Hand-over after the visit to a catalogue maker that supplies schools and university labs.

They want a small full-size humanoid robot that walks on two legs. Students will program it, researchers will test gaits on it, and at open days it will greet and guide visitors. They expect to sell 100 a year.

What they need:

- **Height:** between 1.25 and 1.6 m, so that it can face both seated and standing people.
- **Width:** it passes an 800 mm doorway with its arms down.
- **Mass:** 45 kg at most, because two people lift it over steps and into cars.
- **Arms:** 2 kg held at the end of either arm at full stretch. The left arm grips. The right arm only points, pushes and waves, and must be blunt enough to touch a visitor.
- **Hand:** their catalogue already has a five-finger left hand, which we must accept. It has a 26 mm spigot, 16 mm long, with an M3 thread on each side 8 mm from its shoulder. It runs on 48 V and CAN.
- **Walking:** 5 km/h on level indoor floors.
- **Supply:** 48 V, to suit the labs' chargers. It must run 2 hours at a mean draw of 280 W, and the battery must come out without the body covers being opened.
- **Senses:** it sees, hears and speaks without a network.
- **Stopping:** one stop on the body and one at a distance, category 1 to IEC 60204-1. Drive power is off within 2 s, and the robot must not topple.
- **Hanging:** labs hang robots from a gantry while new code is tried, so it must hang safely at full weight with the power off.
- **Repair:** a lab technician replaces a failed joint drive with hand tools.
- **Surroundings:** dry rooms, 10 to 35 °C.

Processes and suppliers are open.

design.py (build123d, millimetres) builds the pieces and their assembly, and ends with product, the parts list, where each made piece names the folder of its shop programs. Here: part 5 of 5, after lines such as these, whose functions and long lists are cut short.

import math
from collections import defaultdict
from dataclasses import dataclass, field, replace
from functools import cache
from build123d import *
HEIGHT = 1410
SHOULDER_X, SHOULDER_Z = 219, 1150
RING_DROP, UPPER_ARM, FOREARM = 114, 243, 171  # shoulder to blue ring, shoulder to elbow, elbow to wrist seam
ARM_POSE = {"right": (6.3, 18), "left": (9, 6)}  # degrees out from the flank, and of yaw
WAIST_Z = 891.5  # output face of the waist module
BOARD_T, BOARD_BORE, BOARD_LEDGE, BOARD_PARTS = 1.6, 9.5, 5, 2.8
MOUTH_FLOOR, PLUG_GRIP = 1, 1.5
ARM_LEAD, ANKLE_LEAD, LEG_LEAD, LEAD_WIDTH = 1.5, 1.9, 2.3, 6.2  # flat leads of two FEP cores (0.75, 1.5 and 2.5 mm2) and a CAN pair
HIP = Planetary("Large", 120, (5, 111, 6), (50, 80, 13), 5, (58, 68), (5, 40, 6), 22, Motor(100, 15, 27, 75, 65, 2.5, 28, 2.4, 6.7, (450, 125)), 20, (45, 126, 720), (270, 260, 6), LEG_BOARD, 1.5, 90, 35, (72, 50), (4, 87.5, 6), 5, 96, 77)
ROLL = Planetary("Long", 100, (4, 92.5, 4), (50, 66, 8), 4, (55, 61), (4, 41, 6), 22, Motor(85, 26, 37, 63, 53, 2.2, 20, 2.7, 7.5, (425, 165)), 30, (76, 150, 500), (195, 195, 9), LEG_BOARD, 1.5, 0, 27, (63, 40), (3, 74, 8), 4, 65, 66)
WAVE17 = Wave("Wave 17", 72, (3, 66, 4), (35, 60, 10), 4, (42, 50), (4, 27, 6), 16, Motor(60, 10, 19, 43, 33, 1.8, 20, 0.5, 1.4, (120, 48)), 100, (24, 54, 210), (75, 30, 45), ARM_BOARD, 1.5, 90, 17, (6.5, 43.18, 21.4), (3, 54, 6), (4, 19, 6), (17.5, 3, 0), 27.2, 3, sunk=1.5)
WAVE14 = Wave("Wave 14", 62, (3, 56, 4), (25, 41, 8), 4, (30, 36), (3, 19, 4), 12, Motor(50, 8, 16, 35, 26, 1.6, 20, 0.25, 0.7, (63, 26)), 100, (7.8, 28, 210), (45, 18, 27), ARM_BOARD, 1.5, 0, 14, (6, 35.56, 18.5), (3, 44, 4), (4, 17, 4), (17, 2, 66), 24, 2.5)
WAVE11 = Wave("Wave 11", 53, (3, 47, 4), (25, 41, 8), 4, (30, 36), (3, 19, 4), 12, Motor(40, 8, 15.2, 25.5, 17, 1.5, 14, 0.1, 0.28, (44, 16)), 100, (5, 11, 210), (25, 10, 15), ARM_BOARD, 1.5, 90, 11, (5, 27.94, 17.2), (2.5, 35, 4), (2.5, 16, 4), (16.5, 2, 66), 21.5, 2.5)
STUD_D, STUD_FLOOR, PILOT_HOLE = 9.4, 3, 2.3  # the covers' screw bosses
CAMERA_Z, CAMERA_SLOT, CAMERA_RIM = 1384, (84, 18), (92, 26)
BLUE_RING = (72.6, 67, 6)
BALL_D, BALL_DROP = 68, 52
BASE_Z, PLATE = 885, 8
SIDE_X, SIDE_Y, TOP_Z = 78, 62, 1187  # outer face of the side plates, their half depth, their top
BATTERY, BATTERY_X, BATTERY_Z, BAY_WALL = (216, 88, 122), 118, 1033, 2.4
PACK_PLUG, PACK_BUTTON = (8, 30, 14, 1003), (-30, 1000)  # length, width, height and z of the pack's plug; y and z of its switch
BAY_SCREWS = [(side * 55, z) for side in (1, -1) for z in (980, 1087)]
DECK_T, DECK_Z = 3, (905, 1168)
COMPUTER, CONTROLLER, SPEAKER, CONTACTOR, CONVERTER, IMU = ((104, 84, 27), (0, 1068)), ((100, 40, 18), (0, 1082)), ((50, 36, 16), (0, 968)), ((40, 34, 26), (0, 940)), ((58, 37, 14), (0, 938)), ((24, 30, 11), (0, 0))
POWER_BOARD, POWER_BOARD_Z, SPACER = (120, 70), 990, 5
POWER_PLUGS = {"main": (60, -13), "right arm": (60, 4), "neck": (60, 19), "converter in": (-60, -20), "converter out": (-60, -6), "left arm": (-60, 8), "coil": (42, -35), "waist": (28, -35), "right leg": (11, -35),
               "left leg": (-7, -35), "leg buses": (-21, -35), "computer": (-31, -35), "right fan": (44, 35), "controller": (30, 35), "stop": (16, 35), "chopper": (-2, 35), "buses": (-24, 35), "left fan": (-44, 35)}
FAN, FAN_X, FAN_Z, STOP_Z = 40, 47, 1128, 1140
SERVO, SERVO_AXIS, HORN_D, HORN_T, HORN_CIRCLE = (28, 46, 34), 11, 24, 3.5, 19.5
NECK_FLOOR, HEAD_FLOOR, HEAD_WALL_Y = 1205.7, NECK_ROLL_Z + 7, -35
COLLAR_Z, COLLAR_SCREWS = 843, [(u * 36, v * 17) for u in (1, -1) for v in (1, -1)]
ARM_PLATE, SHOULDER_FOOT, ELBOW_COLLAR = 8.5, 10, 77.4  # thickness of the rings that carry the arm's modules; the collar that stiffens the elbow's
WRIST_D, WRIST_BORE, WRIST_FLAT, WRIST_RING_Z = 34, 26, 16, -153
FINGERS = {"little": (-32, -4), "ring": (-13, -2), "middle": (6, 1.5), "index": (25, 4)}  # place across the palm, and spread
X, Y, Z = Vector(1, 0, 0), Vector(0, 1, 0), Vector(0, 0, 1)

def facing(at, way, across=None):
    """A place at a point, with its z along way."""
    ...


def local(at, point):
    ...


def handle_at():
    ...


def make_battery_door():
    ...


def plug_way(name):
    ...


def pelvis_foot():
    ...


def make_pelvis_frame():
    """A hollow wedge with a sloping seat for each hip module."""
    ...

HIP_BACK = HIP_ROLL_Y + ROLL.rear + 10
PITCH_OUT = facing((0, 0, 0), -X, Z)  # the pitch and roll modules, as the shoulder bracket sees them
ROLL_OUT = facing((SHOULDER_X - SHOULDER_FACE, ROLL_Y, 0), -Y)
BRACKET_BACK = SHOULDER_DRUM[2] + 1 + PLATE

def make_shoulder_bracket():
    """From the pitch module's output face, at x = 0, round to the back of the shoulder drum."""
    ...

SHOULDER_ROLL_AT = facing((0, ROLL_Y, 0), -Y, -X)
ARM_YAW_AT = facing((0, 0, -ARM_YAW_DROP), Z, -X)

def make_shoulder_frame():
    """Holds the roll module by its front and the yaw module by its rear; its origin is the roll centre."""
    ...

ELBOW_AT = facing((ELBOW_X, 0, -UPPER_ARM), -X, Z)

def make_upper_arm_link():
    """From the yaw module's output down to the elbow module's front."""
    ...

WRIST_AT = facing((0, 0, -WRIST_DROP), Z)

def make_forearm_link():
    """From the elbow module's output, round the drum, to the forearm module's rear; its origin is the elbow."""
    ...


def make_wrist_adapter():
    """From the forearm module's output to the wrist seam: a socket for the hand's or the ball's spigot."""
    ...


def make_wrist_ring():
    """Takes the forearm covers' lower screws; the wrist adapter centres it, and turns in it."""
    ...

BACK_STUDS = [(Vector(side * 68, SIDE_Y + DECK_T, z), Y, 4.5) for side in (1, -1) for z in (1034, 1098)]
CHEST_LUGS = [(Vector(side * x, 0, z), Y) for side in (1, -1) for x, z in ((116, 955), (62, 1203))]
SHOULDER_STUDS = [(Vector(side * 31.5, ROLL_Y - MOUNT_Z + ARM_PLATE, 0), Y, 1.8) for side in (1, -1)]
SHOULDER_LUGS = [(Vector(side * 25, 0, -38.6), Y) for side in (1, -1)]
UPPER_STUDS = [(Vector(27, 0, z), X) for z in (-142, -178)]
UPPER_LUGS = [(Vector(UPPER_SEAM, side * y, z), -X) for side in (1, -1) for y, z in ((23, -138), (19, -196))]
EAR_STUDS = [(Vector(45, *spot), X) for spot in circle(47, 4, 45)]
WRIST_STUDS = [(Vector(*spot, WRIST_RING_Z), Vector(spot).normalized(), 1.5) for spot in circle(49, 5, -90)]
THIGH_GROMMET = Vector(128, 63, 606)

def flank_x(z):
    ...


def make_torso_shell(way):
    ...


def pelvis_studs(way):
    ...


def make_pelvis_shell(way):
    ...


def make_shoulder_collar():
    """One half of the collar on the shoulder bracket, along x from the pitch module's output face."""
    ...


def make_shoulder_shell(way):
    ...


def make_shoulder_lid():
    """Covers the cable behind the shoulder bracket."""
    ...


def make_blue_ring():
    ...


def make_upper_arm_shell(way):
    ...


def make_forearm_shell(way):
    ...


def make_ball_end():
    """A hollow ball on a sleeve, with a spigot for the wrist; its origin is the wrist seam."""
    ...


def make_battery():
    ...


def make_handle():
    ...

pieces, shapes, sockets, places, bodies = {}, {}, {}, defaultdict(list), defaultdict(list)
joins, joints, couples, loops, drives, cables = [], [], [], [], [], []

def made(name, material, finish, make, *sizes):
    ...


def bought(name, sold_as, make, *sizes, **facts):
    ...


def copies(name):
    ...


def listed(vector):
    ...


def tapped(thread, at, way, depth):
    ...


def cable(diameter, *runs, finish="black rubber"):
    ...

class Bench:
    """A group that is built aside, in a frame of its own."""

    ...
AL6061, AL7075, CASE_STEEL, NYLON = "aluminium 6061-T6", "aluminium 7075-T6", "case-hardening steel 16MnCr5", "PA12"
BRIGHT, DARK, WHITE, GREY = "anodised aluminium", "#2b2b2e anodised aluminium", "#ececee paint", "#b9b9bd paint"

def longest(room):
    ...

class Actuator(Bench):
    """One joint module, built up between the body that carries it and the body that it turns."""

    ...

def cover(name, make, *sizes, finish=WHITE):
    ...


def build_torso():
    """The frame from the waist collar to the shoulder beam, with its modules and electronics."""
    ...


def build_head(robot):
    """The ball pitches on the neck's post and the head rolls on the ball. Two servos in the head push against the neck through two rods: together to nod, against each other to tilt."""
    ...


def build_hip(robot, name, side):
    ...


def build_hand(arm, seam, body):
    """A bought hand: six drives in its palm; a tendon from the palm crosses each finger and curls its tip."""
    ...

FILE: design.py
def build_arm(robot, name, side, pitch):
    """Both arms are the same build, with the elbow's ear toward +x."""
    spread, twist = ARM_POSE[name]
    drum, upper, fore, wrist = (f"{name} {link}" for link in ("shoulder drum", "upper arm", "forearm", "wrist"))
    bracket = pitch.output * PITCH_OUT.inverse()
    shoulder = robot.fit(made("Shoulder bracket", AL7075, DARK, make_shoulder_bracket), bracket, X * side, 20, pitch.moves)
    pitch.carry(robot, 7, shoulder)
    for turned in (Location(), Rot(180, 0, 0)):
        robot.fit(cover("Shoulder collar", make_shoulder_collar), bracket * turned, Plane(bracket * turned).z_dir, 45, pitch.moves)
        robot.screws(3, 8, [(12, 0, 29.1 + STUD_FLOOR)], Z, button=True, body=pitch.moves, at=bracket * turned, sunk=30)
    b = Bench(f"{name} arm", Pos(side * SHOULDER_X, 0, SHOULDER_Z) * Rot(0, -side * spread, 0), drum)
    yawed = Rot(0, 0, -twist)
    elbow_at = yawed * Pos(0, 0, -UPPER_ARM)
    b.fit(made("Shoulder frame", AL7075, BRIGHT, make_shoulder_frame))
    yaw = Actuator(f"{name} arm yaw", WAVE14, b.frame * ARM_YAW_AT, drum, upper, b.frame * yawed * ARM_YAW_AT, lead=ARM_LEAD)
    yaw.turns((-150 + twist, 150 + twist), Z)
    yaw.mount(b, -Z, 20, False, SHOULDER_FOOT)
    roll = Actuator(f"{name} shoulder roll", WAVE17, b.frame * SHOULDER_ROLL_AT, drum, pitch.moves, bracket * ROLL_OUT, lead=ARM_LEAD)
    roll.turns((-10 - spread, 150 - spread), -Y * side, carried=True)
    roll.mount(b, -Y, 70, True, ARM_PLATE)
    rear = b.fit(cover("Shoulder rear shell", make_shoulder_shell, Y), way=Y, travel=50)
    b.studs(SHOULDER_STUDS)
    b.fit(cover("Shoulder front shell", make_shoulder_shell, -Y), way=-Y, travel=70)
    b.lugs(SHOULDER_LUGS)
    b.fit(made("Blue ring", AL6061, "#3aa6d0 anodised aluminium", make_blue_ring), Pos(0, 0, -RING_DROP - BLUE_RING[2] / 2), -Z, 20, join=(rear, "glue"))
    yaw.carry(b, 9, b.fit(made("Upper arm link", AL7075, BRIGHT, make_upper_arm_link), yawed, -Z, 20, upper))
    lower = Bench(b.name, b.frame * yawed, upper)
    lower.steps = b.steps
    elbow = Actuator(f"{name} elbow", WAVE17, lower.frame * ELBOW_AT, upper, fore, lead=ARM_LEAD)
    elbow.turns((0, 120), -X)
    elbow.mount(lower, -X, 30, True, ARM_PLATE)
    lower.fit(cover("Upper arm shell", make_upper_arm_shell, X), way=X, travel=50)
    lower.studs(UPPER_STUDS)
    lower.fit(cover("Upper arm cover", make_upper_arm_shell, -X), way=-X, travel=70)
    lower.lugs(UPPER_LUGS)
    forearm = Bench(fore, b.frame * elbow_at, fore)
    link = forearm.fit(made("Forearm link", AL7075, BRIGHT, make_forearm_link))
    turn_hand = Rot(0, 0, twist)
    roller = Actuator(f"{name} forearm roll", WAVE11, forearm.frame * WRIST_AT, fore, wrist, forearm.frame * WRIST_AT * turn_hand, lead=ARM_LEAD * (side > 0), free=min(side, 0))
    roller.turns((-150, 150), Z)
    roller.mount(forearm, -Z, 20, False, 7)
    socket = Bench(wrist, forearm.frame, fore)
    adapter = socket.fit(made("Wrist adapter", AL6061, BRIGHT, make_wrist_adapter), WRIST_AT * turn_hand, body=wrist)
    socket.fit(made("Wrist ring", AL6061, BRIGHT, make_wrist_ring), Pos(0, 0, WRIST_RING_Z), Z, 40)
    forearm.take(socket, -Z, 20)
    roller.carry(forearm, 6, adapter if side > 0 else None)
    seam = Pos(0, 0, -FOREARM) * turn_hand
    if side > 0:
        build_hand(forearm, forearm.frame * seam, wrist)
    else:
        forearm.fit(cover("Ball end", make_ball_end, finish="#d8d8dc paint"), seam, -Z, 25, wrist)
    for way in (Y, -Y):
        at, outward = local(seam, way * WRIST_FLAT + Z * 8), Plane(seam * facing((0, 0, 0), way)).z_dir
        forearm.screws(3, 8, [at], outward, button=True, body=wrist) if side > 0 else forearm.tapping([at], outward, wrist)
    lower.take(forearm, X, 20)
    elbow.carry(lower, 7, link)
    forearm.steps = b.steps
    for way, part in ((-Y, "front"), (Y, "rear")):
        forearm.fit(cover(f"Forearm {part} shell", make_forearm_shell, way), way=way, travel=50)
        forearm.studs([stud for stud in EAR_STUDS + WRIST_STUDS if stud[0].Y * way.Y > 0])
    robot.take(b, -Y, 60)
    roll.carry(robot, 7, shoulder)
    lid = bracket * facing((ROLL_OUT.position.X, BRACKET_BACK, 0), Y)
    robot.fit(cover("Shoulder lid", make_shoulder_lid), lid, Y, 25, pitch.moves)
    robot.screws(3, 10, [(0, v, STUD_FLOOR) for v in (27, -27)], Z, button=True, body=pitch.moves, at=lid)
    return {"pitch": pitch, "roll": roll, "yaw": yaw, "elbow": elbow, "wrist": roller, "bracket": Bench(name, bracket, pitch.moves), "drum": b, "upper": lower, "forearm": forearm}


def build_robot():
    robot = Bench("robot", Location(), "pelvis")
    robot.fit(made("Pelvis frame", AL7075, DARK, make_pelvis_frame))
    # The inertial unit and the terminals that divide each leg's feed are two things in one box
    robot.unit("Pelvis hub", "boxed six-axis inertial unit, 48 V, CAN, with 40 A screw terminals", IMU, facing((0, 0, pelvis_foot()), -Z, Y), 35, thick=PLATE)
    torso, waist, shoulders = build_torso()
    robot.take(torso, Z, 40)
    robot.screws(5, 16, [(*spot, COLLAR_Z - 7) for spot in COLLAR_SCREWS], -Z)
    legs = {side: build_hip(robot, name, side) for side, name in ((1, "left"), (-1, "right"))}
    for way, part in ((-Y, "front"), (Y, "rear")):
        robot.fit(cover(f"Pelvis {part} cover", make_pelvis_shell, way), way=way, travel=100)
        robot.studs(pelvis_studs(way))
    build_head(robot)
    robot.fit(cover("Back shell", make_torso_shell, Y), way=Y, travel=110, body="torso")
    robot.studs(BACK_STUDS, "torso")
    robot.fit(cover("Chest shell", make_torso_shell, -Y), way=-Y, travel=120, body="torso")
    robot.tapping([at + way * STUD_FLOOR for at, way in CHEST_LUGS], Y, "torso")
    pack = Bench("battery", Location(), "torso")
    pack.fit(cover("Battery door", make_battery_door))
    handle = bought("Battery handle", "bow handle 64 mm, M3", make_handle, material="aluminium", finish="aluminium", grams=9, threads=[tapped(3, (u, 0, 0), Z, 7) for u in (32, -32)])
    pack.fit(handle, handle_at(), X, 20)
    pack.screws(3, 8, [(u, 0, -3) for u in (32, -32)], -Z, button=True, at=handle_at())
    cells = bought("Battery", "lithium-ion pack 48 V 15 Ah, 60 A, 13 x 3 cells 21700 of 5 Ah and 20 A, with protection board, thermistor, 60 A fuse and switch", make_battery, material="ABS", finish="black plastic", grams=3400, threads=[tapped(4, (0, y, 0), -X, 8) for y in (30, -30)])
    pack.fit(cells, Pos(BATTERY_X, 0, BATTERY_Z), -X, 20)
    pack.screws(4, 10, [(BATTERY_X + 4, y, BATTERY_Z) for y in (30, -30)], X, button=True)
    robot.take(pack, X, 260)
    for z, sunk in ((BAY_SCREWS[0][1], 3), (BAY_SCREWS[1][1], 1)):
        robot.screws(4, longest(flank_x(z) - sunk - BATTERY_X + 10), [(flank_x(z) - sunk, y, z) for y in (55, -55)], X, body="torso")
    arms = {side: build_arm(robot, name, side, shoulders[side]) for side, name in ((1, "left"), (-1, "right"))}
    return robot, torso, waist, legs, arms


# ---------------------------------------------------------------- Cables
def back(run):
    return run[::-1]


def strand(run, across, aside):
    """One wire of a bundle, set off from the bundle's way."""
    spots = [Vector(*point) for _, point in run]
    ways = [(after - before).normalized() for before, after in zip((spots[0], *spots), (*spots[1:], spots[-1]))]
    return [[body, listed(spot + X * across + X.cross(way) * aside)] for (body, _), spot, way in zip(run, spots, ways)]


def outlet(torso, name):
    """A cable's way out of a plug of the power board."""
    (u, v), out = POWER_PLUGS[name], plug_way(name)
    at = Vector(-u, SIDE_Y + DECK_T + SPACER + BOARD_T + 3.5, POWER_BOARD_Z + v)
    return torso.run(at, at + Vector(-out.X, 0, out.Y) * 4)


def wire_torso(robot, torso, waist):
    run, plug = torso.run, lambda name: outlet(torso, name)
    cable(7, run((-109, 0, PACK_PLUG[3] - 11), (-109, -1, 985), (-108.1, -5, 966), (-108, -8, 940), (-107.5, -8, 917), (-101, -8, 908), (-93, -8, 912)), back(sockets["Contactor"](1)))
    cable(7, sockets["Contactor"](-1), run((-91, 14, 909), (-90, 38, 905), (-88, 62, 922), (-83, 72, 952), (-75, 74, 969)), back(plug("main")))
    cable(3, plug("coil"), run((-52, 72, 935), (-78, 69, 906), (-86, 50, 897), (-85, 14, 899), (-87, -5, 910)), back(sockets["Contactor"](1, -3.5)))
    cable(4, plug("converter in"), run((76, 74, 958), (84, 66, 925), (85, 42, 906), (85, 18, 907)), back(sockets["Converter"](1)))
    cable(4, plug("converter out"), run((80, 74, 975), (90, 68, 935), (90, 45, 900), (87, 5, 899), (85, -10, 908)), back(sockets["Converter"](-1)))
    cable(4, plug("controller"), back(sockets["Motion controller"](1, 8)))
    cable(5, plug("buses"), back(sockets["Motion controller"](-1, -4)))
    cable(4, plug("stop"), run((-15.5, 70, 1040), (-14.5, 60, 1049)), back(sockets["Safety relay"](-1)))
    cable(3, sockets["Safety relay"](1), run((18, 55, 1052), (28, 54.5, 1049), (39, 54, 1057), (44, 53, 1085), (42, 50, 1112), (32, 44, 1132), (15, 43, 1137)))
    cable(LEG_LEAD, plug("chopper"), run((3, 72, 1036), (4.5, 65, 1039), (7, 57.5, 1035)), back(sockets["Brake chopper"](-1, 7)))
    cable(3.5, sockets["Motion controller"](-1, 8), run((13, 72, 1049), (20, 63, 1041), (34, 54, 1038), (49, 53, 1027), (55, 53, 1005), (55, 52, 975), (55, 40, 961), (55, -20, 961), (49, -41, 958), (37, -53, 942), (33, -64, 934),
                                                       (32, -75, 943), (31, -77, 965), (27, -78, 990), (16, -78, 1010)), back(sockets["AI computer"](1, -6)))
    for side, name in ((1, "left fan"), (-1, "right fan")):
        way = [point for _, point in plug(name)] + [(side * 55, 74, 1036), (side * 57, 74, 1066), (side * 55, 73, 1098), (side * FAN_X, 70, FAN_Z - FAN / 2)]
        for shift, finish in ((0.62, "#c0281e plastic"), (-0.62, "black rubber")):
            cable(1.1, run(*[Vector(*point) + X * shift for point in way]), finish=finish)
    cable(2.5, plug("neck"), run((-75, 73, 1020), (-78, 72, 1060), (-82, 70, 1105), (-90, 57, 1130), (-84, 45, 1136), (-68, 43, 1136), (-52, 40, 1140), (-32, 15, 1160), (-14, -8, 1165)))
    cable(ARM_LEAD, plug("waist"), run((-27, 71, 940), (-26, 61, 933), (-22, 52, 939), (-15, 41, 949), (-8, 31, 948)), back(waist.plug(-1, ARM_LEAD, 110)))
    trunk = run((0, 71, 940), (2, 61, 933), (6, 51, 943), (10, 37, 959), (6, 14, 962), (0, 2, 951), (0, 0, 940), (0, 0, 930))
    trunk += robot.run((0, 0, WAIST_Z), (0, 0, 850), (0, 12, 812), (4, 48, 785), (10, 70, 752), (10, 66, 722), (5, 45, 706), (0, 16, pelvis_foot() - 7))
    for side, name in ((1, "left leg"), (-1, "right leg")):  # each leg's plus and minus, 2.5 mm2 in thin FEP, and its CAN pair; their lower ends are ferrules
        for pole, finish in ((1, "black rubber"), (-1, "#c0281e plastic")):
            cable(LEG_LEAD, strand(plug(name), pole * 3.6, 0), strand(trunk, side * 1.2, pole * 1.2), finish=finish)
        cable(1.3, strand(plug("leg buses"), side * 1.25, 0), strand(trunk, 0, side * 2.7))
    cable(4, plug("computer"), run((31, 71, 940), (33, 61, 933), (40, 48, 941), (48, 20, 952), (48, -30, 950), (44, -55, 935), (43, -70, 937), (43, -76, 965), (38, -78, 1002)), back(sockets["AI computer"](1, 6)))
    cable(3, sockets["AI computer"](-1, 7), run((-22, -77, 1002), (-39, -75, 985), (-38, -74, 950), (-22, -73, 939)), back(sockets["Speaker"](-1)))
    head = Bench("head", Location(), "head").run
    cable(5, sockets["AI computer"](-1, -6), run((-42, -77, 1012), (-64, -74, 1028), (-69, -72, 1075), (-60, -72, 1120), (-47, -64, 1138), (-44, -35, 1160), (-46, 0, 1184), (-46, 20, 1198), (-36, 36, 1202)),
          run((-12, 35, 1206), (0, 32, 1224), (0, 31, 1245), body="neck"), head((0, 31, 1268), (0, 27, 1305), (0, 4, 1333), (0, -30, 1338), (0, HEAD_WALL_Y - 14, 1338)))
    cable(2.5, run((14, 4, 1165), (30, 6, 1168), (44, 10, 1184), (46, 22, 1198), (36, 35, 1202)), run((18, 35, 1206), (8, 32, 1224), (6, 31, 1245), body="neck"), head((6, 31, 1268), (10, 26, 1286), (15, 18, 1294), (16, SERVO_AXIS, 1295)))
    cable(2.5, head((9, SERVO_AXIS, 1306), (7, 17, 1306), (0, 20, 1306), (-7, 17, 1306), (-9, SERVO_AXIS, 1306)))
    cable(2.5, head((7, HEAD_WALL_Y - 14, 1343), (7, -40, 1344), (7, -33, 1351)), back(sockets["Microphone array"](-1)))
    cable(3, head((-7, -53, 1345), (-7, -52, 1360), (-7, -50, CAMERA_Z - 12)))

def wire_arm(torso, side, arm):
    """Each lead is slit into its cores where it twists in a bore."""
    pitch, roll, yaw, elbow, wrist = (arm[joint] for joint in ("pitch", "roll", "yaw", "elbow", "wrist"))
    feed, t = [(side * x, y, z) for x, y, z in ((78, 74, 1004), (86, 72, 1040), (88, 69, 1090), (91, 56, 1113), (84, 45, 1120), (68, 43, 1121), (57, 32, 1131), (58, 17, 1143))], ARM_LEAD
    cable(t, outlet(torso, "left arm" if side > 0 else "right arm"), torso.run(*feed), back(pitch.plug(-side, t)))
    cable(t, pitch.through(side, t), arm["bracket"].run((9, 0, 0), (17, 5, 0), (20.2, 16, 0), (20.2, 44, 0), (24, 54, 0), (36, 57, 0), (54, 57, 0), (64.5, 51, 0), (67.7, 40, 0)), back(roll.through(1, t)))
    cable(t, roll.plug(-1, t, 90), arm["drum"].run((4, -56, -30), (2, -48, -37.9), (1, -38, -38.5), (2, -28, -39.8)), back(yaw.plug(-1, t, 90)))
    cable(t, yaw.through(1, t), arm["upper"].run((0, 0, -135), (-4, 3, -172), (-11, 9, -201), (-22, 22, -209), (-35, 30.5, -217.5), (-46, 30, -219), (-54, 24, -226), (-56.8, 19.5, -231.5)), back(elbow.plug(1, t, 45)))
    cable(t, elbow.through(-1, t), arm["forearm"].run((38, 0, 0), (46, 0, -5), (48, 0, -16), (47.5, 4, -26), (47.2, 12, -33), (43, 15, -40), (37, 15, -46), (27, 15, -51.5), (16, 14.5, -50.6)), back(wrist.plug(1, t, 10)))
    if side > 0:
        cable(t, wrist.through(-1, t), arm["forearm"].run((0, 0, 14 - FOREARM), body=wrist.moves))


def wire_leg(robot, side, leg):
    """Two leads leave the pelvis hub's terminals: one to the pitch module, and one through its bore, ferrules first, to the rest of the leg."""
    pitch, roll, yaw, upper, lower = (leg[joint] for joint in ("pitch", "roll", "yaw", "upper", "lower"))
    thigh, t, behind = lambda *points: leg["thigh"].run(*[(side * x, y, z) for x, y, z in points]), LEG_LEAD, HIP_BACK
    pelvis = lambda x, *end: robot.run(*[(side * u, y, z) for u, y, z in ((x, -15, pelvis_foot() - 6), (x, -45, 707), (x, -67, 724), (x, -69, 755), *end)])
    cable(t, pelvis(10, (12, -48, 790), (26, -30, 804)), pitch.run(*[(side * u, HIP.socket_y - 6, HIP.end + 3) for u in (17, 11)]))
    cable(t, pelvis(3.3, (4, -50, 783), (9, -24, 798), (17, -6, 797.5)), pitch.run((0, 0, HIP.end + 6), (0, 0, HIP.end - 3)), pitch.bore(),
          leg["link"].run((-57, 1, 0), (-54, 9, 0), (-54, behind + 1.5, 0), (-50, behind + 10, -1), (-39, behind + 10, -3)), back(roll.plug(1, t, 90)))
    top = ROLL.board_z + BOARD_T + ROLL.mouth[2] + PLUG_GRIP
    cable(t, roll.plug(-1, t), roll.run(*[(-ROLL.mouth_x, ROLL.socket_y, top + z) for z in (20, 30)]), leg["link"].run(local(leg["link"].frame.inverse(), (side * 148, 103, 704))),
          thigh((146, 118, 650), (133, 102, 613), THIGH_GROMMET + Y * 15, THIGH_GROMMET + Y * 3, THIGH_GROMMET - Y * 5, (130, 45, 603), (136, 29, 608)), back(yaw.plug(-side, t, 90 + 90 * side)))
    cable(t, yaw.plug(side, t, 90), thigh((126, 0, 613), (124, 14, 603), (124, 40, 595), (132, 55, 597), (143, 57, 610), (158, 58, 613), (180, 54, 612), (203, 56, 603), (222, 60, 587), (235, 54, 572), (238.9, 44, 562), (238.9, 31, 555),
                                          (238.9, 17, 552), (238.9, 11, 552)))
    t = ANKLE_LEAD
    cable(t, thigh((238.9, 11, 544), (238.9, 17, 544), (238.7, 33, 541), (234, 47, 533), (223, 52, 525), (210, 46, 521), (194, 42.5, 518.5), (177, 38, 511), (168, 28, 495), (166.5, 12, 455), (166.5, 13, 422), (163.5, 21, 402)),
          leg["shin"].run((side * 17, 27, 391), (side * 14, 37, 378), (side * 12, 46, 362), (side * 3, 50, 347), (8, 47, 324), (18, 34, 305), (27, 18, 302), (28.5, 8, 316)), back(upper.plug(-1, t, 95)))
    cable(t, upper.plug(1, t, 85), leg["shin"].run((28.5, -7, 316), (26, -15, 301), (13, -24, 298), (-13, -24, 298), (-26, -15, 295), (-28.5, -7, 280)), back(lower.plug(1, t, 85)))


robot, torso, waist, legs, arms = build_robot()
wire_torso(robot, torso, waist)
for hand in (1, -1):
    wire_arm(torso, hand, arms[hand])
    wire_leg(robot, hand, legs[hand])

if __name__ == "__main__":
    assembly = Compound(children=[
        *copies("Pelvis frame"),  # Pelvis frame
        *copies("Base plate"),  # Base plate
        *copies("Flat housing"),  # Flat housing
        *copies("Medium flange"),  # Medium flange
        *copies("Medium retainer"),  # Medium retainer
        *copies("Flat hub"),  # Flat hub
        *copies("Flat shield"),  # Flat shield
        *copies("Flat tube"),  # Flat tube
        *copies("Leg driver"),  # Leg driver
        *copies("Flat cap"),  # Flat cap
        *copies("Side plate"),  # Side plate
        *copies("Wave 17 gear housing"),  # Wave 17 gear housing
        *copies("Wave 17 flange"),  # Wave 17 flange
        *copies("Wave 17 retainer"),  # Wave 17 retainer
        *copies("Wave 17 cup washer"),  # Wave 17 cup washer
        *copies("Wave 17 shaft"),  # Wave 17 shaft
        *copies("Wave 17 motor housing"),  # Wave 17 motor housing
        *copies("Wave 17 bearing plate"),  # Wave 17 bearing plate
        *copies("Wave 17 tube"),  # Wave 17 tube
        *copies("Arm driver"),  # Arm driver
        *copies("Wave 17 cap"),  # Wave 17 cap
        *copies("Top plate"),  # Top plate
        *copies("Neck base"),  # Neck base
        *copies("Battery guide"),  # Battery guide
        *copies("Battery dock"),  # Battery dock
        *copies("Rear deck"),  # Rear deck
        *copies("Front deck"),  # Front deck
        *copies("Power board"),  # Power board
        *copies("Waist band front"),  # Waist band front
        *copies("Waist band rear"),  # Waist band rear
        *copies("Waist collar"),  # Waist collar
        *copies("Pocketed housing"),  # Pocketed housing
        *copies("Large flange"),  # Large flange
        *copies("Large retainer"),  # Large retainer
        *copies("Large hub"),  # Large hub
        *copies("Large shield"),  # Large shield
        *copies("Large tube"),  # Large tube
        *copies("Large cap"),  # Large cap
        *copies("Left hip link"),  # Left hip link
        *copies("Long housing"),  # Long housing
        *copies("Long hub"),  # Long hub
        *copies("Long shield"),  # Long shield
        *copies("Long tube"),  # Long tube
        *copies("Long cap"),  # Long cap
        *copies("Hip lid"),  # Hip lid
        *copies("Left thigh frame"),  # Left thigh frame
        *copies("Hip yaw ring"),  # Hip yaw ring
        *copies("Zero tab"),  # Zero tab
        *copies("Ribbed housing"),  # Ribbed housing
        *copies("Knee crank"),  # Knee crank
        *copies("Shin frame"),  # Shin frame
        *copies("Small housing"),  # Small housing
        *copies("Small flange"),  # Small flange
        *copies("Small retainer"),  # Small retainer
        *copies("Small hub"),  # Small hub
        *copies("Small shield"),  # Small shield
        *copies("Small tube"),  # Small tube
        *copies("Small cap"),  # Small cap
        *copies("Knee spacer"),  # Knee spacer
        *copies("Knee link"),  # Knee link
        *copies("Crank pin"),  # Crank pin
        *copies("Shin front shell"),  # Shin front shell
        *copies("Shin rear shell"),  # Shin rear shell
        *copies("Ankle cross"),  # Ankle cross
        *copies("Ankle pin"),  # Ankle pin
        *copies("Toe upright"),  # Toe upright
        *copies("Heel bracket"),  # Heel bracket
        *copies("Long ankle rod"),  # Long ankle rod
        *copies("Short ankle rod"),  # Short ankle rod
        *copies("Ankle crank"),  # Ankle crank
        *copies("Foot plate"),  # Foot plate
        *copies("Foot cover"),  # Foot cover
        *copies("Sole"),  # Sole
        *copies("Left thigh cheek"),  # Left thigh cheek
        *copies("Knee pin"),  # Knee pin
        *copies("Left thigh front shell"),  # Left thigh front shell
        *copies("Left thigh rear shell"),  # Left thigh rear shell
        *copies("Left knee panel"),  # Left knee panel
        *copies("Yaw bracket"),  # Yaw bracket
        *copies("Hip cover"),  # Hip cover
        *copies("Hub cap"),  # Hub cap
        *copies("Right hip link"),  # Right hip link
        *copies("Right thigh frame"),  # Right thigh frame
        *copies("Right thigh cheek"),  # Right thigh cheek
        *copies("Right thigh front shell"),  # Right thigh front shell
        *copies("Right thigh rear shell"),  # Right thigh rear shell
        *copies("Right knee panel"),  # Right knee panel
        *copies("Pelvis front cover"),  # Pelvis front cover
        *copies("Pelvis rear cover"),  # Pelvis rear cover
        *copies("Head frame"),  # Head frame
        *copies("Neck ball"),  # Neck ball
        *copies("Neck rod"),  # Neck rod
        *copies("Neck crank"),  # Neck crank
        *copies("Head rear shell"),  # Head rear shell
        *copies("Head front shell"),  # Head front shell
        *copies("Face lens"),  # Face lens
        *copies("Camera window"),  # Camera window
        *copies("Back shell"),  # Back shell
        *copies("Chest shell"),  # Chest shell
        *copies("Battery door"),  # Battery door
        *copies("Shoulder bracket"),  # Shoulder bracket
        *copies("Shoulder collar"),  # Shoulder collar
        *copies("Shoulder frame"),  # Shoulder frame
        *copies("Wave 14 gear housing"),  # Wave 14 gear housing
        *copies("Wave 14 flange"),  # Wave 14 flange
        *copies("Wave 14 retainer"),  # Wave 14 retainer
        *copies("Wave 14 cup washer"),  # Wave 14 cup washer
        *copies("Wave 14 shaft"),  # Wave 14 shaft
        *copies("Wave 14 motor housing"),  # Wave 14 motor housing
        *copies("Wave 14 bearing plate"),  # Wave 14 bearing plate
        *copies("Wave 14 tube"),  # Wave 14 tube
        *copies("Wave 14 cap"),  # Wave 14 cap
        *copies("Shoulder rear shell"),  # Shoulder rear shell
        *copies("Shoulder front shell"),  # Shoulder front shell
        *copies("Blue ring"),  # Blue ring
        *copies("Upper arm link"),  # Upper arm link
        *copies("Upper arm shell"),  # Upper arm shell
        *copies("Upper arm cover"),  # Upper arm cover
        *copies("Forearm link"),  # Forearm link
        *copies("Wave 11 gear housing"),  # Wave 11 gear housing
        *copies("Wave 11 flange"),  # Wave 11 flange
        *copies("Wave 11 retainer"),  # Wave 11 retainer
        *copies("Wave 11 cup washer"),  # Wave 11 cup washer
        *copies("Wave 11 shaft"),  # Wave 11 shaft
        *copies("Wave 11 motor housing"),  # Wave 11 motor housing
        *copies("Wave 11 bearing plate"),  # Wave 11 bearing plate
        *copies("Wave 11 tube"),  # Wave 11 tube
        *copies("Wave 11 cap"),  # Wave 11 cap
        *copies("Wrist adapter"),  # Wrist adapter
        *copies("Wrist ring"),  # Wrist ring
        *copies("Forearm front shell"),  # Forearm front shell
        *copies("Forearm rear shell"),  # Forearm rear shell
        *copies("Shoulder lid"),  # Shoulder lid
        *copies("Ball end"),  # Ball end
        *copies("Pelvis hub"),  # Pelvis hub
        *copies("Output bearing 50x66 inner ring"),  # Output bearing 50x66 inner ring
        *copies("Output bearing 50x66 outer ring"),  # Output bearing 50x66 outer ring
        *copies("Lip seal 55"),  # Lip seal 55
        *copies("Flat stator"),  # Flat stator
        *copies("Flat rotor"),  # Flat rotor
        *copies("Dowel 3x8"),  # Dowel 3x8
        *copies("Flat ring gear"),  # Flat ring gear
        *copies("Flat planet carrier"),  # Flat planet carrier
        *copies("Flat sun"),  # Flat sun
        *copies("Cup bearing 6708 inner ring"),  # Cup bearing 6708 inner ring
        *copies("Cup bearing 6708 outer ring"),  # Cup bearing 6708 outer ring
        *copies("Rotor bearing inner ring"),  # Rotor bearing inner ring
        *copies("Rotor bearing outer ring"),  # Rotor bearing outer ring
        *copies("Code disc"),  # Code disc
        *copies("Leg socket"),  # Leg socket
        *copies("Output magnet"),  # Output magnet
        *copies("Lead grip 7"),  # Lead grip 7
        *copies("Dowel 3x12"),  # Dowel 3x12
        *copies("Leg bus terminator"),  # Leg bus terminator
        *copies("Leg plug"),  # Leg plug
        *copies("Contactor"),  # Contactor
        *copies("Converter"),  # Converter
        *copies("Output bearing 35x60 inner ring"),  # Output bearing 35x60 inner ring
        *copies("Output bearing 35x60 outer ring"),  # Output bearing 35x60 outer ring
        *copies("Lip seal 42"),  # Lip seal 42
        *copies("Wave 17 stator"),  # Wave 17 stator
        *copies("Wave 17 rotor"),  # Wave 17 rotor
        *copies("Wave 17 flexspline"),  # Wave 17 flexspline
        *copies("Dowel 2.5x8"),  # Dowel 2.5x8
        *copies("Wave 17 circular spline"),  # Wave 17 circular spline
        *copies("Dowel 2.5x12"),  # Dowel 2.5x12
        *copies("Wave 17 wave generator"),  # Wave 17 wave generator
        *copies("Driver socket"),  # Driver socket
        *copies("Lead grip 1.5"),  # Lead grip 1.5
        *copies("Arm plug"),  # Arm plug
        *copies("Neck bearing inner ring"),  # Neck bearing inner ring
        *copies("Neck bearing outer ring"),  # Neck bearing outer ring
        *copies("Yaw servo"),  # Yaw servo
        *copies("Yaw servo output"),  # Yaw servo output
        *copies("Hoist point"),  # Hoist point
        *copies("Hoist ring"),  # Hoist ring
        *copies("Battery socket"),  # Battery socket
        *copies("Door standoff"),  # Door standoff
        *copies("Stop button"),  # Stop button
        *copies("Stop contacts"),  # Stop contacts
        *copies("Safety relay"),  # Safety relay
        *copies("Brake chopper"),  # Brake chopper
        *copies("AI computer"),  # AI computer
        *copies("Speaker"),  # Speaker
        *copies("Motion controller"),  # Motion controller
        *copies("Board spacer"),  # Board spacer
        *copies("Fan"),  # Fan
        *copies("Cable bush 12x10"),  # Cable bush 12x10
        *copies("Output bearing 50x80 inner ring"),  # Output bearing 50x80 inner ring
        *copies("Output bearing 50x80 outer ring"),  # Output bearing 50x80 outer ring
        *copies("Lip seal 58"),  # Lip seal 58
        *copies("Large stator"),  # Large stator
        *copies("Large rotor"),  # Large rotor
        *copies("Large ring gear"),  # Large ring gear
        *copies("Large planet carrier"),  # Large planet carrier
        *copies("Large sun"),  # Large sun
        *copies("Cup bearing 6710 inner ring"),  # Cup bearing 6710 inner ring
        *copies("Cup bearing 6710 outer ring"),  # Cup bearing 6710 outer ring
        *copies("Lead grip 2.3"),  # Lead grip 2.3
        *copies("Angled plug"),  # Angled plug
        *copies("Cable bush 12x4.5"),  # Cable bush 12x4.5
        *copies("Long stator"),  # Long stator
        *copies("Long rotor"),  # Long rotor
        *copies("Long ring gear"),  # Long ring gear
        *copies("Long planet carrier"),  # Long planet carrier
        *copies("Long sun"),  # Long sun
        *copies("Grommet"),  # Grommet
        *copies("Cable bush 16x18"),  # Cable bush 16x18
        *copies("Output bearing 40x52 inner ring"),  # Output bearing 40x52 inner ring
        *copies("Output bearing 40x52 outer ring"),  # Output bearing 40x52 outer ring
        *copies("Lip seal 44"),  # Lip seal 44
        *copies("Small stator"),  # Small stator
        *copies("Small rotor"),  # Small rotor
        *copies("Small ring gear"),  # Small ring gear
        *copies("Small planet carrier"),  # Small planet carrier
        *copies("Small sun"),  # Small sun
        *copies("Cup bearing 6706 inner ring"),  # Cup bearing 6706 inner ring
        *copies("Cup bearing 6706 outer ring"),  # Cup bearing 6706 outer ring
        *copies("Arm bus terminator"),  # Arm bus terminator
        *copies("Knee bush"),  # Knee bush
        *copies("Needle bearing"),  # Needle bearing
        *copies("Ankle bush"),  # Ankle bush
        *copies("Ankle washer"),  # Ankle washer
        *copies("Stud nut"),  # Stud nut
        *copies("Rod end"),  # Rod end
        *copies("Rod end stud"),  # Rod end stud
        *copies("Lock nut"),  # Lock nut
        *copies("Dowel 4x10"),  # Dowel 4x10
        *copies("Knee washer"),  # Knee washer
        *copies("Dowel 4x32"),  # Dowel 4x32
        *copies("Pitch servo"),  # Pitch servo
        *copies("Pitch servo output"),  # Pitch servo output
        *copies("Display"),  # Display
        *copies("Depth camera"),  # Depth camera
        *copies("Microphone array"),  # Microphone array
        *copies("Neck pin"),  # Neck pin
        *copies("Neck rod end"),  # Neck rod end
        *copies("Neck rod end stud"),  # Neck rod end stud
        *copies("Neck lock nut"),  # Neck lock nut
        *copies("Neck stud nut"),  # Neck stud nut
        *copies("Battery handle"),  # Battery handle
        *copies("Battery"),  # Battery
        *copies("Output bearing 25x41 inner ring"),  # Output bearing 25x41 inner ring
        *copies("Output bearing 25x41 outer ring"),  # Output bearing 25x41 outer ring
        *copies("Lip seal 30"),  # Lip seal 30
        *copies("Wave 14 stator"),  # Wave 14 stator
        *copies("Wave 14 rotor"),  # Wave 14 rotor
        *copies("Wave 14 flexspline"),  # Wave 14 flexspline
        *copies("Wave 14 circular spline"),  # Wave 14 circular spline
        *copies("Wave 14 wave generator"),  # Wave 14 wave generator
        *copies("Cable bush 9x12"),  # Cable bush 9x12
        *copies("Wave 11 stator"),  # Wave 11 stator
        *copies("Wave 11 rotor"),  # Wave 11 rotor
        *copies("Wave 11 flexspline"),  # Wave 11 flexspline
        *copies("Wave 11 circular spline"),  # Wave 11 circular spline
        *copies("Wave 11 wave generator"),  # Wave 11 wave generator
        *copies("Cable bush 9x9"),  # Cable bush 9x9
        *copies("Hand wrist"),  # Hand wrist
        *copies("Palm"),  # Palm
        *copies("Finger link"),  # Finger link
        *copies("Finger tip"),  # Finger tip
        *copies("Thumb swivel"),  # Thumb swivel
        *copies("Thumb link"),  # Thumb link
        *copies("Thumb tip"),  # Thumb tip
        *copies("Button screw M3x8"),  # Button screw M3x8
        *copies("Countersunk screw M2x8"),  # Countersunk screw M2x8
        *copies("Cap screw M4x14"),  # Cap screw M4x14
        *copies("Cap screw M2x6"),  # Cap screw M2x6
        *copies("Cap screw M4x50"),  # Cap screw M4x50
        *copies("Cap screw M4x12"),  # Cap screw M4x12
        *copies("Button screw M3x12"),  # Button screw M3x12
        *copies("Cap screw M2x16"),  # Cap screw M2x16
        *copies("Cap screw M3x75"),  # Cap screw M3x75
        *copies("Cap screw M2.5x18"),  # Cap screw M2.5x18
        *copies("Cap screw M6x12"),  # Cap screw M6x12
        *copies("Button screw M3x10"),  # Button screw M3x10
        *copies("Button screw M4x10"),  # Button screw M4x10
        *copies("Button screw M3x5"),  # Button screw M3x5
        *copies("Button screw M3x14"),  # Button screw M3x14
        *copies("Cap screw M4x16"),  # Cap screw M4x16
        *copies("Cap screw M5x16"),  # Cap screw M5x16
        *copies("Button screw M4x14"),  # Button screw M4x14
        *copies("Cap screw M5x70"),  # Cap screw M5x70
        *copies("Cap screw M5x18"),  # Cap screw M5x18
        *copies("Cap screw M4x70"),  # Cap screw M4x70
        *copies("Countersunk screw M2x12"),  # Countersunk screw M2x12
        *copies("Cap screw M5x65"),  # Cap screw M5x65
        *copies("Cap screw M5x22"),  # Cap screw M5x22
        *copies("Cap screw M3x14"),  # Cap screw M3x14
        *copies("Cap screw M3x50"),  # Cap screw M3x50
        *copies("Button screw M5x10"),  # Button screw M5x10
        *copies("Cap screw M4x20"),  # Cap screw M4x20
        *copies("Button screw M5x14"),  # Button screw M5x14
        *copies("Tapping screw"),  # Tapping screw
        *copies("Set screw"),  # Set screw
        *copies("Button screw M5x16"),  # Button screw M5x16
        *copies("Button screw M6x12"),  # Button screw M6x12
        *copies("Cap screw M2.5x14"),  # Cap screw M2.5x14
        *copies("Button screw M3x16"),  # Button screw M3x16
        *copies("Cap screw M2.5x5"),  # Cap screw M2.5x5
        *copies("Cap screw M4x25"),  # Cap screw M4x25
        *copies("Cap screw M3x70"),  # Cap screw M3x70
        *copies("Cap screw M3x16"),  # Cap screw M3x16
        *copies("Cap screw M2.5x10"),  # Cap screw M2.5x10
        *copies("Button screw M2.5x10"),  # Button screw M2.5x10
        *copies("Cap screw M3x65"),  # Cap screw M3x65
        *copies("Cap screw M3x12"),  # Cap screw M3x12
    ])

    def limbs(**angles):
        return {f"{side} {joint.replace('_', ' ')}": angle for side in ("left", "right") for joint, angle in angles.items()}

    def stride(side, lift):
        return {f"{side} hip pitch": 55 * lift, f"{side} hip roll": 8 * lift, f"{side} hip yaw": -14 * lift, f"{side} knee": 80 * lift, f"{side} ankle pitch": -22 * lift, f"{side} ankle roll": 10 * lift}

    def grip(angle):
        return {**{f"{finger} finger": angle for finger in FINGERS}, "thumb swivel": 0.7 * angle, "thumb": 0.3 * angle}

    product = {
        "name": "Mini Loong humanoid robot",
        "yearly": 100,
        "pieces": pieces,
        "bodies": dict(bodies),
        "joins": joins,
        # 32 axes are driven and 5 more follow in the hand
        "joints": joints,
        "couples": couples,
        "loops": loops,
        "drives": drives,
        "tools": [{"on": "Palm-1", "at": arms[1]["forearm"].point((0, -25, -FOREARM - 90)), "payload_kg": 2}, {"on": "Ball end-1", "at": arms[-1]["forearm"].point((0, 0, -FOREARM - BALL_DROP)), "payload_kg": 2}],
        "balances": True,
        # 48 V: the pack, 60 A behind its fuse and its switch, through its socket and the contactor to the power board (2 x 6 mm2). The board's fused outlets feed each leg (30 A, 2 x 2.5 mm2,
        #   through the waist's bore to the pelvis hub), the waist and each arm (10 A, 2 x 0.75 mm2). From the hub one lead goes to the hip pitch driver, and one chain of power and CAN to hip roll, yaw,
        #   knee (30 A sockets) and both ankle motors (2 x 1.5 mm2). An arm's chain is shoulder pitch, roll, arm yaw, elbow, forearm and hand. A terminator plug, or the hand, ends each chain.
        #   The controller keeps what the drives draw together under each fuse's rating, and under twice that for the tenths of a second of a push-off.
        # Each driver feeds its own motor: 15 A rated and 35 A for seconds in a leg driver, 5 A and 10 A in an arm driver. It reads the joint's absolute angle from the output magnet, and the rotor's
        #   from the code disc; at power-up it finds the rotor's poles by test pulses. What the drives give back goes into the pack, or above 57 V into the brake chopper, which lies behind the contactor.
        # 48 V, unswitched: the contactor's fused tap, 5 A, feeds the converter, the safety relay, and through that relay's first contact the contactor's coil. Its second contact feeds the neck's servos.
        # Stop: both contacts of the button, the radio stop and the controller's watchdog each trip the safety relay. It tells the controller at once, which kneels the robot, and opens both contacts
        #   1.5 s later whatever the controller does. It stays open, also at power-up, until it is reset from the radio stop. No joint has a brake: with the drives cut, the robot sits or hangs from its hoist rings.
        # 12 V: the converter, 12 A, through the power board to the motion controller (the CAN buses and the servo bus), the AI computer, both fans and the neck's three servos in one chain.
        #   Ethernet joins computer and controller. The computer's cables feed the speaker and the head: the display, and over USB at 5 V the camera and the microphones.
        "cables": cables,
        "order": robot.steps,
        "show": [
            {"move": {**stride("left", 1), **limbs(shoulder_roll=10, elbow=45), "right shoulder pitch": 35, "left shoulder pitch": -30}, "seconds": 0.9},
            {"move": {**stride("left", 0), **limbs(shoulder_pitch=0)}, "seconds": 0.6},
            {"move": {**stride("right", 1), "right shoulder pitch": -30, "left shoulder pitch": 35}, "seconds": 0.7},
            {"move": {**stride("right", 0), **limbs(shoulder_pitch=10)}, "seconds": 0.6},
            {"move": {"waist": 25, "neck yaw": -25, "neck pitch": 12, "neck roll": 10, "left shoulder pitch": 45, "left elbow": 55, "left arm yaw": -15, "left forearm roll": -80, "right shoulder roll": 80, "right arm yaw": -60, "right elbow": 100}, "seconds": 1.2},
            {"move": {**grip(60), "neck pitch": -8, "neck roll": -8, "right elbow": 50, "right forearm roll": 60}, "seconds": 0.7},
            {"move": {**grip(0), "waist": 0, "neck yaw": 0, "neck pitch": 0, "neck roll": 0, **limbs(shoulder_pitch=0, shoulder_roll=0, arm_yaw=0, elbow=0, forearm_roll=0)}, "seconds": 1.3},
        ],
        "spec": {"size": [None, None, HEIGHT], "grams": 45000, "volts": 48, "watts": 280, "run_hours": 2},
    }
